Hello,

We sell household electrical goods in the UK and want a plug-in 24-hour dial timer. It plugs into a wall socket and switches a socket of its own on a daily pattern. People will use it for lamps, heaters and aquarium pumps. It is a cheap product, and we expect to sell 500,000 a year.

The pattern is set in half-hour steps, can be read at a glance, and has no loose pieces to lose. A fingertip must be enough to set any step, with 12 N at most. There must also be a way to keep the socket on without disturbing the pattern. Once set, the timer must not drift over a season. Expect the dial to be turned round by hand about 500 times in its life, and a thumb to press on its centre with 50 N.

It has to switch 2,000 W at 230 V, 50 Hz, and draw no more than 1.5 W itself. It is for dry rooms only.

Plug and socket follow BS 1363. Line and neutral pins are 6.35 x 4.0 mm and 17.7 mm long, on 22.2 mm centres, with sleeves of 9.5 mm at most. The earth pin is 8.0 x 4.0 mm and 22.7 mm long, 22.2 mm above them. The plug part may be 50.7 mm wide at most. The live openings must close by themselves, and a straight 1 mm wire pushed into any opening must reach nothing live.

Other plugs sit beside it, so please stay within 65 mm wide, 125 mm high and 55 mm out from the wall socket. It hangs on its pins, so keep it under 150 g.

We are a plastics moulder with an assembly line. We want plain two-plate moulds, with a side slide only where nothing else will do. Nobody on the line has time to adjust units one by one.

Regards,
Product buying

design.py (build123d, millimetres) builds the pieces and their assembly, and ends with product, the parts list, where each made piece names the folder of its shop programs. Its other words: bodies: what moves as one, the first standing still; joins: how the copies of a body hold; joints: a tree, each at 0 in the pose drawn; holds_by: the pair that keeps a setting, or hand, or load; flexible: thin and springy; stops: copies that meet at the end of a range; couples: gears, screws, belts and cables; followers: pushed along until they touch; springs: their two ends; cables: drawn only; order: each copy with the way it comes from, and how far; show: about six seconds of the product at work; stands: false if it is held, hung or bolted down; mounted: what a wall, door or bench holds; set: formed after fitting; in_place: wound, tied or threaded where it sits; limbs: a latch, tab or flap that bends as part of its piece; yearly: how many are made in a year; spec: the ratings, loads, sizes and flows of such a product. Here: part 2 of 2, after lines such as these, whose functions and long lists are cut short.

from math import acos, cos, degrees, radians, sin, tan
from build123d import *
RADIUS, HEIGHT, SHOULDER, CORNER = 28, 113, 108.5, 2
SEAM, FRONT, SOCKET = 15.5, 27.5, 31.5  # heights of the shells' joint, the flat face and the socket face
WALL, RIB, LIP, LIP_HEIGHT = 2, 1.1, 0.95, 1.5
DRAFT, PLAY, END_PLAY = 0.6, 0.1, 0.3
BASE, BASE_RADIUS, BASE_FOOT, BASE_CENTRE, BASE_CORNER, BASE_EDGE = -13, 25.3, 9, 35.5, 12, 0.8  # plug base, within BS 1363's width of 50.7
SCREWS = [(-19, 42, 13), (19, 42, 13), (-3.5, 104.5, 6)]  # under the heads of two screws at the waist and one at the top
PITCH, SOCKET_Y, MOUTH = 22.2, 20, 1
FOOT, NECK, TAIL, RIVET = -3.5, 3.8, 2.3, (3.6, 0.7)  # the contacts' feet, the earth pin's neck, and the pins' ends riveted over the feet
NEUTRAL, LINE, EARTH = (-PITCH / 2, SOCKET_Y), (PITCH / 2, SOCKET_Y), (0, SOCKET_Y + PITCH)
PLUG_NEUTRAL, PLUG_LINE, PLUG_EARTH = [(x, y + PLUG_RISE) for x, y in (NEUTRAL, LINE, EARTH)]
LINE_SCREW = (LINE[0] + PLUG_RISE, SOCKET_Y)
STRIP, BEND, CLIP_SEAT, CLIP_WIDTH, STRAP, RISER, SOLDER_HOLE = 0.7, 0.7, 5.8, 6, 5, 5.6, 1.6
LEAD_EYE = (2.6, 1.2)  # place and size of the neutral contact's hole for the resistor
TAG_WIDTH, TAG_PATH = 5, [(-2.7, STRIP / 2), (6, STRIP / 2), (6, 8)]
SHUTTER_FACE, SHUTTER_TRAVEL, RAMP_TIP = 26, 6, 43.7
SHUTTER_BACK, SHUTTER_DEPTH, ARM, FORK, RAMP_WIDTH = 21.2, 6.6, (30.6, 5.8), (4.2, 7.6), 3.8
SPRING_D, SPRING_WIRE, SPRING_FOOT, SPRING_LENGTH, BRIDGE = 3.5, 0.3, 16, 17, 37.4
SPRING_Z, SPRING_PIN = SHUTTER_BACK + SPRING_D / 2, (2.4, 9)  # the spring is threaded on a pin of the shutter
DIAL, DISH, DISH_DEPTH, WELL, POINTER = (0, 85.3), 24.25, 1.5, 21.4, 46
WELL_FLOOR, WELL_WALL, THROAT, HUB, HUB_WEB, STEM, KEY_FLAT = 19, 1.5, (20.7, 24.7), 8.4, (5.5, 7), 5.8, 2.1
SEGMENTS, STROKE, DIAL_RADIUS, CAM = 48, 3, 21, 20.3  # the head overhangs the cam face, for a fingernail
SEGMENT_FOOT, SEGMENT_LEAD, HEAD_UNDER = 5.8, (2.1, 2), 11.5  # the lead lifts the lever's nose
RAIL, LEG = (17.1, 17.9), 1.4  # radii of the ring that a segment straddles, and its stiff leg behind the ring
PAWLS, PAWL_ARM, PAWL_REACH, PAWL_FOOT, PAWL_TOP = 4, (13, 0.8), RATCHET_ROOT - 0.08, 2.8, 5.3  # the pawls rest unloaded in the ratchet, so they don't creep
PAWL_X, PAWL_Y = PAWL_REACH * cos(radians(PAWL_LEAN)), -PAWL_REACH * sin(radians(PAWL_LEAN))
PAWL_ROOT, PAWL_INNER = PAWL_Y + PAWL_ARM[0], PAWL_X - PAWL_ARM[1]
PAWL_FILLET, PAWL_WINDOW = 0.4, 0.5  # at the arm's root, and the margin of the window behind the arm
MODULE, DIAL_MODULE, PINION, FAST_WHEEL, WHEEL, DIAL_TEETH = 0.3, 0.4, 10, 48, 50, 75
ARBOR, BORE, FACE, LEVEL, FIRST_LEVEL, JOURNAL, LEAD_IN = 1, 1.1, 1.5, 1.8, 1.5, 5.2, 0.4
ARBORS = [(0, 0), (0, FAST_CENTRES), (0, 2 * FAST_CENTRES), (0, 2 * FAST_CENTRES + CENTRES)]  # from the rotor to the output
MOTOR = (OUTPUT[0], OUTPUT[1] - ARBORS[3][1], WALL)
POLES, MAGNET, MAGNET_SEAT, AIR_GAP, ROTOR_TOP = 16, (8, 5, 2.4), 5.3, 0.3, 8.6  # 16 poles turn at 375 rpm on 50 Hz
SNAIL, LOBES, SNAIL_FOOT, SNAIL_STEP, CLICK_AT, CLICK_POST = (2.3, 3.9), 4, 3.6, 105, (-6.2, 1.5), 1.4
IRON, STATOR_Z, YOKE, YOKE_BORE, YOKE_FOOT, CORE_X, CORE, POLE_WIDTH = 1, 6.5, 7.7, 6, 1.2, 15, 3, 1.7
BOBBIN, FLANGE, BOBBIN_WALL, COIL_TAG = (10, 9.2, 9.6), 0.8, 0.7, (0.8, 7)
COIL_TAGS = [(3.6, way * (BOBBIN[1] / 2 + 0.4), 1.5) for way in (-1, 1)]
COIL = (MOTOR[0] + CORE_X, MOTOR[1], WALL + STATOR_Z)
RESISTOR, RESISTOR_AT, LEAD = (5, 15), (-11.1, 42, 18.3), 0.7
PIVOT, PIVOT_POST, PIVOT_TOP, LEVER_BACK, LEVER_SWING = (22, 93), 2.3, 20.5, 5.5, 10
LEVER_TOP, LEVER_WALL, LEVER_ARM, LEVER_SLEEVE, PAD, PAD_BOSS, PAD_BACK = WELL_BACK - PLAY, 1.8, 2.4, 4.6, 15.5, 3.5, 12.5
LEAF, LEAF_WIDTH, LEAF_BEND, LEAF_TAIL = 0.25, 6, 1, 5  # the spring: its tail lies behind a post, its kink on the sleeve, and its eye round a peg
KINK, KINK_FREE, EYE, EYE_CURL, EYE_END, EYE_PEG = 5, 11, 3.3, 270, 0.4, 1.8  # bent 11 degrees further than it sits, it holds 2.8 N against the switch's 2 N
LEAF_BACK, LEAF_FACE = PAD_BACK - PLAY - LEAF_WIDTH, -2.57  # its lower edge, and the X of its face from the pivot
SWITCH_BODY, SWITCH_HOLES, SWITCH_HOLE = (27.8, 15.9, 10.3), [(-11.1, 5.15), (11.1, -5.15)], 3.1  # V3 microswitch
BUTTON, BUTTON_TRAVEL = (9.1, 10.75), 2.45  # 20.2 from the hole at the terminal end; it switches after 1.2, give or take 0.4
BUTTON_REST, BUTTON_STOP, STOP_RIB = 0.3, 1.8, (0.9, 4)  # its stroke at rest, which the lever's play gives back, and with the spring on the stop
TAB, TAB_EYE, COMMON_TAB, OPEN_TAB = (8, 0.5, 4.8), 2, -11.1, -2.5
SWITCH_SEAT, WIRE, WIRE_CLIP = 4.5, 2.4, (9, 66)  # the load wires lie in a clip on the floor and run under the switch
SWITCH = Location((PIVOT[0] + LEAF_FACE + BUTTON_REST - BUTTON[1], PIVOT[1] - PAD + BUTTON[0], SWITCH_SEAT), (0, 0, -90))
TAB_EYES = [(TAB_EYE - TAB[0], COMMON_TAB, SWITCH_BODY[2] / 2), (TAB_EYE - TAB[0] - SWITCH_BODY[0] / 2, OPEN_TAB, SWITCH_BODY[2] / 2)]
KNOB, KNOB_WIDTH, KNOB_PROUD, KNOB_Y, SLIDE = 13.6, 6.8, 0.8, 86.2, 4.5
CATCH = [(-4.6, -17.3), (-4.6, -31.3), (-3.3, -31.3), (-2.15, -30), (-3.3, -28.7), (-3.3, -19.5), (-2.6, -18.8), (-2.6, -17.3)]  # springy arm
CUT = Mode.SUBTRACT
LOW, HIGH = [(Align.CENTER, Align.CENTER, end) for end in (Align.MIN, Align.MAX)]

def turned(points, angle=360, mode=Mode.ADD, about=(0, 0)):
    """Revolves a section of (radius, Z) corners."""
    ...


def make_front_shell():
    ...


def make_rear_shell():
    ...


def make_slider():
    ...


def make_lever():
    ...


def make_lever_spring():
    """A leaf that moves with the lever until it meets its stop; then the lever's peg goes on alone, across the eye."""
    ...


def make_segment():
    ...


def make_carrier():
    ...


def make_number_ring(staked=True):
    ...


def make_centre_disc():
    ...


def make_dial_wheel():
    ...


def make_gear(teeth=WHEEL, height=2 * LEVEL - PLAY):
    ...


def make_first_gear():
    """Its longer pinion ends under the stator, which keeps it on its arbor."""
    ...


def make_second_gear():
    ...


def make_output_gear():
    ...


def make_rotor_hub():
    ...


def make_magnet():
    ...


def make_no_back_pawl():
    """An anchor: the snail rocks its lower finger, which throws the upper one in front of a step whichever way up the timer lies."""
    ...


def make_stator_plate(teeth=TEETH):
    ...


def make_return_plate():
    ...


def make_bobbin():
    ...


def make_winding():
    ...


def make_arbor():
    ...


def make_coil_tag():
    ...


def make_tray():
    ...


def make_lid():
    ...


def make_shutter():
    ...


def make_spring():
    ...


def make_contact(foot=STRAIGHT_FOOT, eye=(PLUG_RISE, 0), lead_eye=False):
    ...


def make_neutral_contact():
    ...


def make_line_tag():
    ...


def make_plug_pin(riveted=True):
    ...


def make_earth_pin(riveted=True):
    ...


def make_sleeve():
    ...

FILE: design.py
def make_switch_body():
    (length, height, thick), (tab, tab_t, tab_w) = SWITCH_BODY, TAB
    with BuildPart() as body:
        Box(*SWITCH_BODY, align=LOW)
        fillet(body.edges().filter_by(Axis.Z), 1)
        with Locations(*SWITCH_HOLES):
            Hole(SWITCH_HOLE / 2)
        with Locations(Location((BUTTON[0], height / 2, thick / 2), (90, 0, 0))):
            Cylinder(1.7, 12, mode=CUT)
        with Locations((-tab_t / 2, COMMON_TAB / 2, thick / 2)):  # the common tab is bent toward the terminal end
            Box(tab_t, -COMMON_TAB, tab_w)
        with Locations((-tab / 2, COMMON_TAB, thick / 2), (-(length + tab) / 2, OPEN_TAB, thick / 2)):
            Box(*TAB)
        with Locations(*[Location(eye, (90, 0, 0)) for eye in TAB_EYES]):
            Cylinder(SOLDER_HOLE / 2, 2, mode=CUT)
    return body.part


def make_switch_button():
    with BuildPart() as button:
        with Locations(Location((BUTTON[0], BUTTON[1] - BUTTON_REST, SWITCH_BODY[2] / 2), (90, 0, 0))):
            Cylinder(1.6, 6, align=LOW)
        fillet(button.edges().group_by(Axis.Y)[-1], 1)
    return button.part


def make_resistor():
    """One lead is hooked through the neutral contact and the other wrapped round the coil's lower tag before they are soldered."""
    (x, y, z), reach = RESISTOR_AT, RESISTOR[1] / 2 + 2.5
    eye, wrap = Vector(NEUTRAL[0] - LEAD_EYE[0] + (LEAD_EYE[1] - LEAD) / 2, SOCKET_Y, CLIP_SEAT), (COIL_TAG[0] + LEAD) / 2
    tag = Vector(COIL) + Vector(COIL_TAGS[0]) + Vector(0, 0, COIL_TAG[1] - 1)
    with BuildPart() as resistor:
        with BuildLine() as path:
            FilletPolyline(eye - (0, 0, 2), eye + (0, 0, 3.5), eye + (-3.5, 0, 3.5), eye + (-3.5, 7, 7), (x, y - reach, z), (x, y + reach, z),
                           (-7, tag.Y - 1.5, z), tag + (-4, 0, 0), tag + (-wrap - 0.1, 0, 0), radius=0.8)
        with BuildSketch(Plane(path.line @ 0, z_dir=path.line % 0)):
            Circle(LEAD / 2)
        sweep()
        with Locations(tag):
            Cylinder(wrap + LEAD / 2, 2 * LEAD)
            Cylinder(COIL_TAG[0] / 2, 2 * LEAD, mode=CUT)
        with Locations(Location(RESISTOR_AT, (90, 0, 0))):
            Cylinder(RESISTOR[0] / 2, RESISTOR[1])
    return resistor.part


def make_screw(d, length, head, head_height):
    with BuildPart() as screw:
        turned([(0, -length), (0.1 * d, -length), (d / 2, 0.8 * d - length), (d / 2, 0), (head / 2, 0), (head / 2, head_height, 0.4 * head_height), (0, head_height)])
        with Locations((0, 0, head_height)), PolarLocations(0, 2, angular_range=180):
            Box(head / 2, head / 8, head_height, mode=CUT)
    return screw.part


UPRIGHT = Rot(X=90)
IN_WELL = UPRIGHT * Pos(*DIAL, WELL_FLOOR)
ON_DIAL = IN_WELL * Rot(Z=POINTER)
ON_SIDE = UPRIGHT * Pos(RADIUS, KNOB_Y, SEAM - 1.5 * PLAY)

ON_LEVER = UPRIGHT * Pos(*PIVOT, LEAF_BACK)
IN_MOTOR = UPRIGHT * Pos(*MOTOR)
TRAIN = [(*ARBORS[arbor], FIRST_LEVEL + level * LEVEL) for level, arbor in enumerate((1, 2, 3, 2, 3, 2, 3))]
FLIP = Rot(X=180)

if __name__ == "__main__":
    segment, gear, arbor, coil_tag = make_segment(), make_gear(), make_arbor(), make_coil_tag()
    contact, pin, sleeve = make_contact(), make_plug_pin(), make_sleeve()
    case_screw, small_screw = make_screw(2.9, 9.5, 5.5, 2.4), make_screw(2.2, 6.5, 4.2, 1.8)

    assembly = Compound(children=[
        UPRIGHT * make_rear_shell(),  # Rear shell-1
        UPRIGHT * make_front_shell(),  # Front shell-1
        *[UPRIGHT * Pos(*place) * FLIP * case_screw for place in SCREWS],  # Case screw
        ON_DIAL * make_dial_wheel(),  # Dial wheel-1
        ON_DIAL * make_carrier(),  # Carrier-1
        *[ON_DIAL * Rot(Z=k * 360 / SEGMENTS) * segment for k in range(SEGMENTS)],  # Segment
        ON_DIAL * make_number_ring(),  # Number ring-1
        IN_WELL * make_centre_disc(),  # Centre disc-1
        IN_WELL * Pos(Z=HUB_WEB[0]) * FLIP * small_screw,  # Small screw-1
        IN_MOTOR * make_tray(),  # Gearbox tray-1
        IN_MOTOR * make_lid(),  # Gearbox lid-1
        *[IN_MOTOR * Pos(*place) * arbor for place in ARBORS],  # Arbor
        IN_MOTOR * make_rotor_hub(),  # Rotor hub-1
        IN_MOTOR * Pos(Z=MAGNET_SEAT) * make_magnet(),  # Rotor magnet-1
        IN_MOTOR * Pos(*CLICK_AT, SNAIL_FOOT + 1.5 * PLAY) * make_no_back_pawl(),  # No-back pawl-1
        IN_MOTOR * Pos(*TRAIN[0]) * make_first_gear(),  # First gear-1
        IN_MOTOR * Pos(*TRAIN[1]) * make_second_gear(),  # Second gear-1
        *[IN_MOTOR * Pos(*place) * gear for place in TRAIN[2:6:2]],  # Nylon gear
        *[IN_MOTOR * Pos(*place) * gear for place in TRAIN[3:6:2]],  # Acetal gear
        IN_MOTOR * Pos(*TRAIN[6]) * make_output_gear(),  # Output gear-1
        IN_MOTOR * Pos(Z=STATOR_Z - IRON) * make_stator_plate(),  # Stator plate-1
        IN_MOTOR * Pos(Z=STATOR_Z + IRON) * FLIP * make_return_plate(),  # Return plate-1
        UPRIGHT * Pos(*COIL) * make_bobbin(),  # Bobbin-1
        UPRIGHT * Pos(*COIL) * make_winding(),  # Winding-1
        *[UPRIGHT * Pos(*COIL) * Pos(*place) * coil_tag for place in COIL_TAGS],  # Coil tag
        UPRIGHT * make_resistor(),  # Resistor-1
        UPRIGHT * SWITCH * make_switch_body(),  # Microswitch-1
        UPRIGHT * SWITCH * make_switch_button(),  # Microswitch plunger-1
        UPRIGHT * Pos(*PIVOT, LEVER_BACK) * make_lever(),  # Lever-1
        ON_LEVER * make_lever_spring(),  # Lever spring-1
        ON_SIDE * make_slider(),  # Slider-1
        UPRIGHT * Pos(Z=SHUTTER_BACK) * make_shutter(),  # Shutter-1
        UPRIGHT * Pos(0, SPRING_FOOT, SPRING_Z) * Rot(X=-90) * make_spring(),  # Shutter spring-1
        UPRIGHT * Pos(*PLUG_EARTH, BASE) * make_earth_pin(),  # Earth pin-1
        *[UPRIGHT * Pos(*place, BASE) * pin for place in (PLUG_NEUTRAL, PLUG_LINE)],  # Plug pin
        *[UPRIGHT * Pos(*place, BASE) * sleeve for place in (PLUG_NEUTRAL, PLUG_LINE)],  # Pin sleeve
        UPRIGHT * Pos(*EARTH, CLIP_SEAT) * Rot(Z=90) * contact,  # Socket contact-1
        UPRIGHT * Pos(*LINE, CLIP_SEAT) * contact,  # Socket contact-2
        UPRIGHT * Pos(*NEUTRAL, CLIP_SEAT) * Rot(Z=180) * make_neutral_contact(),  # Neutral contact-1
        UPRIGHT * Pos(*PLUG_LINE, FOOT) * Rot(Z=90) * make_line_tag(),  # Line tag-1
        UPRIGHT * Pos(*LINE_SCREW, FOOT + STRIP) * small_screw,  # Small screw-2
    ])


def at(x, y, z):
    """A place of the front view in the frame of the upright product."""
    return [x, -z, y]


def wire(d, finish, *places):
    return {"d": d, "finish": finish, "through": [["case", at(*place), at(*way)] for place, way in places]}


def put(*copies, way=(0, -1, 0), travel=45):
    return {"put": list(copies), "from": list(way), "travel": travel}


def limb(name, copy, place, box, root, axis, swing, turn=0):
    """A springy arm of a piece; box, root and axis are in the piece's coordinates, turned about its Z."""
    corners = list(zip(*[Vector(corner).rotate(Axis.Z, turn) for corner in box]))
    hinge = Axis(root, axis).located(place * Rot(Z=turn))
    return {"name": name, "of": copy, "box": [[pick(c) for c in corners] for pick in (min, max)], "at": hinge.position, "axis": hinge.direction, "range": [0, swing]}


def copies(name, count):
    return [f"{name}-{k + 1}" for k in range(count)]


CLOCKWISE, BEHIND, UP, DOWN = [0, 1, 0], (0, 1, 0), (0, 0, 1), (0, 0, -1)
GEARS = ["First gear-1", "Second gear-1", "Nylon gear-1", "Acetal gear-1", "Nylon gear-2", "Acetal gear-2", "Output gear-1"]
SHAFTS = ["rotor", *[f"gear {k + 1}" for k in range(len(GEARS))]]
SEGMENT_COPIES = copies("Segment", SEGMENTS)
MICROSWITCH = "V3 microswitch, normally open, pin plunger, 2 N, overtravel 1.25, 16 A 250 V, solder tabs"
COMMON, NORMALLY_OPEN = [tuple((SWITCH * Pos(*eye)).position) for eye in TAB_EYES]
FEED, LOAD, LAID = WIRE_CLIP[0] - WIRE / 2, WIRE_CLIP[0] + WIRE / 2, (WALL + SWITCH_SEAT) / 2  # X and Z of the two wires on the floor
TAG_TIPS = [tuple(Vector(COIL) + Vector(place) + Vector(0, 0, COIL_TAG[1] - 1)) for place in COIL_TAGS]
HOUR = 375 * 60 * 360  # degrees of the rotor

product = {
    "name": "Plug-in 24-hour segment timer",
    "yearly": 500000,
    "pieces": {
        "Rear shell": {"folder": "rear_shell", "material": "PC-ABS V0", "finish": "white plastic"},
        "Front shell": {"folder": "front_shell", "material": "PC-ABS V0", "finish": "white plastic"},
        "Dial wheel": {"folder": "dial_wheel", "material": "PBT-GF30", "finish": "white plastic"},
        "Carrier": {"folder": "carrier", "material": "PA6", "finish": "black plastic"},
        "Segment": {"folder": "segment", "material": "acetal (POM)", "finish": "#1c1c1c plastic"},
        "Number ring": {"folder": "number_ring", "material": "ABS", "finish": "white plastic", "set": True},
        "Centre disc": {"folder": "centre_disc", "material": "ABS", "finish": "white plastic"},
        "Gearbox tray": {"folder": "gearbox_tray", "material": "PC V0", "finish": "clear"},
        "Gearbox lid": {"folder": "gearbox_lid", "material": "PC V0", "finish": "clear"},
        "Arbor": {"folder": "arbor", "material": "stainless steel 304", "finish": "stainless steel"},
        "Rotor hub": {"folder": "rotor_hub", "material": "acetal (POM)", "finish": "white plastic"},
        "No-back pawl": {"folder": "no_back_pawl", "material": "PA6", "finish": "white plastic"},
        "First gear": {"folder": "first_gear", "material": "PA6", "finish": "yellow plastic"},
        "Second gear": {"folder": "second_gear", "material": "acetal (POM)", "finish": "white plastic"},
        "Nylon gear": {"folder": "nylon_gear", "material": "PA6", "finish": "white plastic"},
        "Acetal gear": {"folder": "acetal_gear", "material": "acetal (POM)", "finish": "orange plastic"},
        "Output gear": {"folder": "output_gear", "material": "PA6-GF30", "finish": "white plastic"},
        "Stator plate": {"folder": "stator_plate", "material": "steel DC01", "finish": "zinc steel"},
        "Return plate": {"folder": "return_plate", "material": "steel DC01", "finish": "zinc steel"},
        "Bobbin": {"folder": "bobbin", "material": "PA6 V0", "finish": "white plastic"},
        "Coil tag": {"folder": "coil_tag", "material": "brass C260", "finish": "tin"},
        "Lever": {"folder": "lever", "material": "PBT-GF30 V0", "finish": "white plastic"},
        "Lever spring": {"folder": "lever_spring", "material": "stainless spring steel 301", "finish": "stainless steel", "flexible": True},
        "Slider": {"folder": "slider", "material": "PA6 V0", "finish": "#e9e6df plastic"},
        "Shutter": {"folder": "shutter", "material": "PA6 V0", "finish": "grey plastic"},
        "Shutter spring": {"folder": "shutter_spring", "material": "stainless steel 304", "finish": "stainless steel"},
        "Earth pin": {"folder": "earth_pin", "material": "brass C260", "finish": "brass", "set": True},
        "Plug pin": {"folder": "plug_pin", "material": "brass C260", "finish": "brass", "set": True},
        "Pin sleeve": {"folder": "pin_sleeve", "material": "PA6 V0", "finish": "black plastic"},
        "Socket contact": {"folder": "socket_contact", "material": "brass C260", "finish": "brass"},
        "Neutral contact": {"folder": "neutral_contact", "material": "brass C260", "finish": "brass"},
        "Line tag": {"folder": "line_tag", "material": "brass C260", "finish": "brass"},
        "Case screw": {"bought": "TAPPING 2.9x9.5"},
        "Small screw": {"bought": "TAPPING 2.2x6.5"},
        # The rotor is magnetised after moulding, in a fixture that is keyed to the snail's steps.
        "Rotor magnet": {"bought": "bonded ferrite ring magnet 8 x 5 x 2.4, 16 poles, 0.22 T", "material": "bonded ferrite", "finish": "dark grey plastic", "grams": 0.3},
        "Winding": {"bought": "enamelled copper wire 0.03 mm, 12,000 turns, 7 kilohm motor coil", "material": "copper", "finish": "copper", "grams": 1.9},
        # The appliance's own plug fuses the socket, as in any one-way BS 1363 adaptor; the resistor limits the motor to 4.6 mA and gives off 0.9 W.
        "Resistor": {"bought": "flameproof metal oxide resistor 43 kilohm 3 W 350 V", "material": "ceramic with tinned copper leads", "finish": "grey paint", "grams": 1.1},
        "Microswitch": {"bought": MICROSWITCH, "material": "pbt", "finish": "red plastic", "grams": 6.1},
        "Microswitch plunger": {"bought": MICROSWITCH, "material": "pbt", "finish": "black plastic", "grams": 0.1},
    },
    "bodies": {
        "case": ["Rear shell-1"],
        "rotor": ["Rotor hub-1", "Rotor magnet-1"],
        **{shaft: [gear] for shaft, gear in zip(SHAFTS[1:], GEARS)},
        "no-back pawl": ["No-back pawl-1"],
        "dial wheel": ["Dial wheel-1"],
        "dial": ["Carrier-1", "Number ring-1"],
        **{copy.lower(): [copy] for copy in SEGMENT_COPIES},
        "lever": ["Lever-1", "Lever spring-1"],
        "plunger": ["Microswitch plunger-1"],
        "slider": ["Slider-1"],
        "shutter": ["Shutter-1"],
    },
    "joins": [
        ["Number ring-1", "Carrier-1", "stake"],
        ["Rotor hub-1", "Rotor magnet-1", "overmould"],
        *[["Gearbox tray-1", arbor, "overmould"] for arbor in copies("Arbor", 4)],
        ["Gearbox lid-1", "Gearbox tray-1", "snap"],
        *[["Bobbin-1", tag, "overmould"] for tag in copies("Coil tag", 2)],
        ["Winding-1", "Bobbin-1", "linked"],
        ["Lever spring-1", "Lever-1", "clamp"],  # it grips by its own spring, between post, sleeve and peg
        ["Pin sleeve-1", "Plug pin-1", "overmould"],
        ["Pin sleeve-2", "Plug pin-2", "overmould"],
        ["Earth pin-1", "Socket contact-1", "stake"],
        ["Plug pin-1", "Neutral contact-1", "stake"],
        ["Plug pin-2", "Line tag-1", "stake"],
        ["Resistor-1", "Neutral contact-1", "solder"],
        ["Resistor-1", "Coil tag-1", "solder"],
    ],
    "joints": [
        *[{"name": shaft, "type": "hinge", "on": "case", "moves": shaft, "at": at(MOTOR[0] + x, MOTOR[1] + y, WALL + z), "axis": CLOCKWISE}
          for shaft, (x, y, z) in zip(SHAFTS, [(0, 0, MAGNET_SEAT), *TRAIN])],
        {"name": "no-back pawl", "type": "hinge", "on": "case", "moves": "no-back pawl", "at": at(MOTOR[0] + CLICK_AT[0], MOTOR[1] + CLICK_AT[1], WALL + SNAIL_FOOT + 1), "axis": CLOCKWISE, "range": [-16, 1]},
        {"name": "dial wheel", "type": "hinge", "on": "case", "moves": "dial wheel", "at": at(*DIAL, WELL_FLOOR + 2), "axis": CLOCKWISE},
        # The ratchet lets the hand turn the dial clockwise only, and the no-back pawl the rotor; all four setting pawls hold it
        {"name": "set time", "type": "hinge", "on": "dial wheel", "moves": "dial", "at": at(*DIAL, WELL_FLOOR + 9), "axis": CLOCKWISE, "holds_by": ["setting pawl 1", "Carrier-1"]},
        *[{"name": copy.lower(), "type": "slide", "on": "dial", "moves": copy.lower(), "at": list((ON_DIAL * Rot(Z=k * 360 / SEGMENTS) * Pos(RAIL[1], 0, 8)).position),
           "axis": [0, 1, 0], "range": [0, STROKE], "holds_by": [f"detent {k + 1}", "Carrier-1"]} for k, copy in enumerate(SEGMENT_COPIES)],
        {"name": "lever", "type": "hinge", "on": "case", "moves": "lever", "at": at(*PIVOT, SEAM - 4), "axis": CLOCKWISE, "range": [0, LEVER_SWING + 0.3]},
        {"name": "plunger", "type": "slide", "on": "case", "moves": "plunger", "at": at(*(SWITCH * Pos(*BUTTON, SWITCH_BODY[2] / 2)).position), "axis": [-1, 0, 0], "range": [-BUTTON_REST, BUTTON_TRAVEL - BUTTON_REST]},
        {"name": "override", "type": "slide", "on": "case", "moves": "slider", "at": at(RADIUS - 1, KNOB_Y, SEAM - KNOB_WIDTH / 2), "axis": [0, 0, 1], "range": [0, SLIDE], "holds_by": ["Slider-1", "Rear shell-1"]},
        # The earth pin of the appliance's plug, which is not drawn, drives the shutter 5.5 of its 6
        {"name": "shutter", "type": "slide", "on": "case", "moves": "shutter", "at": at(0, SPRING_FOOT + SPRING_LENGTH, SPRING_Z), "axis": [0, 0, -1], "range": [0, SHUTTER_TRAVEL]},
    ],
    "stops": [
        {"joint": "override", "at": 0, "between": ["Slider-1", "Rear shell-1"]},
        {"joint": "override", "at": SLIDE, "between": ["Slider-1", "Rear shell-1"]},
        {"joint": "shutter", "at": 0, "between": ["Shutter-1", "Front shell-1"]},
        {"joint": "shutter", "at": SHUTTER_TRAVEL, "between": ["Shutter-1", "Front shell-1"]},
    ],
    "couples": [
        *[{"follows": SHAFTS[k + 1], "drive": SHAFTS[k], "ratio": -PINION / (FAST_WHEEL if k < 2 else WHEEL), "between": [gear, (["Rotor hub-1"] + GEARS)[k]]} for k, gear in enumerate(GEARS)],
        {"follows": "dial wheel", "drive": SHAFTS[-1], "ratio": -PINION / DIAL_TEETH, "between": ["Dial wheel-1", "Output gear-1"]},
    ],
    "limbs": [
        limb("overtravel", "Lever spring-1", ON_LEVER, [(-4, -PAD - EYE, -1), (3, -0.5, LEAF_WIDTH + 1)], (LEAF_FACE + LEAF / 2, -0.5, LEAF_WIDTH / 2), (0, 0, 1), 5),
        limb("slider catch", "Slider-1", ON_SIDE, [(-5, -32, -10), (-1.5, CATCH[5][1] - PLAY, 1)], (-3.95, CATCH[5][1], -3), (0, 0, -1), 6),
        *[limb(f"setting pawl {k + 1}", "Dial wheel-1", ON_DIAL, [(PAWL_INNER - 0.5, PAWL_Y - 0.5, PAWL_FOOT - 0.2), (PAWL_X + 0.5, PAWL_ROOT - PAWL_FILLET, PAWL_TOP + 1)],
               (PAWL_X - PAWL_ARM[1] / 2, PAWL_ROOT - PAWL_FILLET, 4), (0, 0, -1), 5, turn=k * 360 / PAWLS) for k in range(PAWLS)],
        *[limb(f"detent {k + 1}", copy, ON_DIAL * Rot(Z=k * 360 / SEGMENTS), [(13, -1, SEGMENT_FOOT - 1), (15.4, 1, HEAD_UNDER - 0.2)], (14.6, 0, HEAD_UNDER - 0.2), (0, -1, 0), 7.5)
          for k, copy in enumerate(SEGMENT_COPIES)],
    ],
    "followers": [
        *[{"joint": f"detent {k + 1}", "between": [f"detent {k + 1}", "Carrier-1"], "toward": -1} for k in range(SEGMENTS)],
        {"joint": "slider catch", "between": ["slider catch", "Rear shell-1"], "toward": -1},
        *[{"joint": f"setting pawl {k + 1}", "between": [f"setting pawl {k + 1}", "Carrier-1"], "toward": -1} for k in range(PAWLS)],
        {"joint": "no-back pawl", "between": ["No-back pawl-1", "Rotor hub-1"], "toward": 1},  # its weight on a wall, and in any position the snail, rocks it back
        {"joint": "lever", "between": ["Lever-1", "Slider-1", *SEGMENT_COPIES], "toward": -1},
        {"joint": "overtravel", "between": ["overtravel", "Rear shell-1"], "toward": -1},
        {"joint": "plunger", "between": ["Microswitch plunger-1", "overtravel"], "toward": -1},
    ],
    "springs": [{"copy": "Shutter spring-1", "from": ["case", at(0, SPRING_FOOT, SPRING_Z)], "to": ["shutter", at(0, SPRING_FOOT + SPRING_LENGTH, SPRING_Z)]}],
    "cables": [  # all ends are hooked through their eyes and soldered: line to switch and switch to socket in 1.25 mm2, then line to coil, and the coil's two ends
        wire(WIRE, "red PVC", ((LINE[0], PLUG_LINE[1] + TAG_PATH[2][0], FOOT + 5.5), (0, 1, 0)), ((8.6, 46, LAID), (-0.1, 1, 0)), ((FEED, WIRE_CLIP[1], LAID), (0, 1, 0)),
             ((FEED, 78, LAID), (0, 1, 0)), ((1, 88, LAID), (-1, 0.5, 0)), ((COMMON[0] - 2.5, 91, 6), (-0.2, 0.3, 1)), (COMMON, (1, 0.3, 0.5))),
        wire(WIRE, "red PVC", (NORMALLY_OPEN, (1, 0, -0.3)), ((LOAD, 105, 6), (0, -0.5, -1)), ((LOAD, 100, LAID), (0, -1, 0)), ((LOAD, WIRE_CLIP[1], LAID), (0, -1, 0)),
             ((12, 44, 8), (0.1, -1, 0.1)), ((18.5, 28, 6), (0.3, -1, -0.4)), ((LINE[0] + RISER + STRIP, SOCKET_Y, (CLIP_SEAT + FOOT) / 2), (-0.4, -1, -0.6))),
        wire(1.2, "red PVC", (COMMON, (-0.6, -1, 0)), ((COMMON[0] - 1.5, 84, 11), (0, -1, 0.1)), ((-1, 73, 15), (0.5, -1, 0.2)), (TAG_TIPS[1], (1, -0.6, 0))),
        *[wire(0.2, "copper", (Vector(COIL) + (1, way * 3.5, BOBBIN[2] / 2 - 0.5), (0.3, 0.3 * way, 1)), (tip, (1, way, 1))) for way, tip in zip((-1, 1), TAG_TIPS)],
    ],
    "order": [  # sleeves, coil tags, arbors and rotor hub are joined in the mould, not pushed on
        {"put": ["Rear shell-1"]},
        *[{"group": f"pin {k}", "steps": [{"put": [f"Plug pin-{k}"]}, put(f"Pin sleeve-{k}")]} for k in (1, 2)],
        put("@pin 1", way=BEHIND), put("@pin 2", way=BEHIND), put("Earth pin-1", way=BEHIND),
        put("Socket contact-1", "Socket contact-2", "Neutral contact-1", "Line tag-1"),
        put("Small screw-2"),
        {"group": "stator", "steps": [
            {"put": ["Bobbin-1"]}, put(*copies("Coil tag", 2)), {"put": ["Winding-1"], "in_place": "wound"},
            put("Stator plate-1", way=UP), put("Return plate-1", way=DOWN)]},
        {"group": "rotor", "steps": [{"put": ["Rotor magnet-1"]}, put("Rotor hub-1")]},
        {"group": "motor", "steps": [
            {"put": ["Gearbox tray-1"]}, put(*copies("Arbor", 4)), *[put(gear) for gear in GEARS],
            put("No-back pawl-1"), put("@rotor"), put("@stator"), put("Gearbox lid-1")]},
        put("@motor"),
        put("Microswitch-1", "Microswitch plunger-1"),
        put("Resistor-1"),
        {"group": "lever", "steps": [{"put": ["Lever-1"]}, put("Lever spring-1", way=BEHIND, travel=15)]},
        put("@lever"), put("Slider-1"),
        {"group": "shutter", "steps": [{"put": ["Shutter-1"]}, put("Shutter spring-1", way=DOWN, travel=20)]},  # the spring's thrust holds both in the front shell until the case is shut
        {"group": "dial", "steps": [{"put": ["Carrier-1"]}, *[put(*SEGMENT_COPIES[k::2], travel=15) for k in (0, 1)], put("Number ring-1")]},
        {"group": "front", "steps": [
            {"put": ["Front shell-1"]}, put("Dial wheel-1"), put("@dial"), put("Centre disc-1"), put("Small screw-1", way=BEHIND),
            put("@shutter", way=BEHIND)]},
        put("@front"),  # with the slider up, which holds the lever's nose in the middle of its window
        put(*copies("Case screw", 3), way=BEHIND),
    ],

    "show": [
        {"move": {f"segment-{k}": STROKE for k in range(9, 15)}, "seconds": 0.8},
        {"move": {"set time": 45}, "seconds": 0.8},
        {"move": {"rotor": 4.5 * HOUR}, "seconds": 2.4, "steady": True},
        {"move": {"override": SLIDE}, "seconds": 0.7},
        {"move": {"override": 0}, "seconds": 0.7},
        {"move": {"shutter": SHUTTER_TRAVEL}, "seconds": 0.6},
        {"move": {"shutter": 0}, "seconds": 0.5},
    ],
    "stands": False,
    "mounted": ["Earth pin-1", "Plug pin-1", "Plug pin-2"],

    "spec": {"volts": 230, "watts": 2000, "ip": 20, "size": [56, None, 113],
             "loads": [{"on": "Slider-1", "newtons": 30, "way": [-1, 0, 0]}, {"on": "Centre disc-1", "newtons": 50, "way": [0, 1, 0]}]},
}
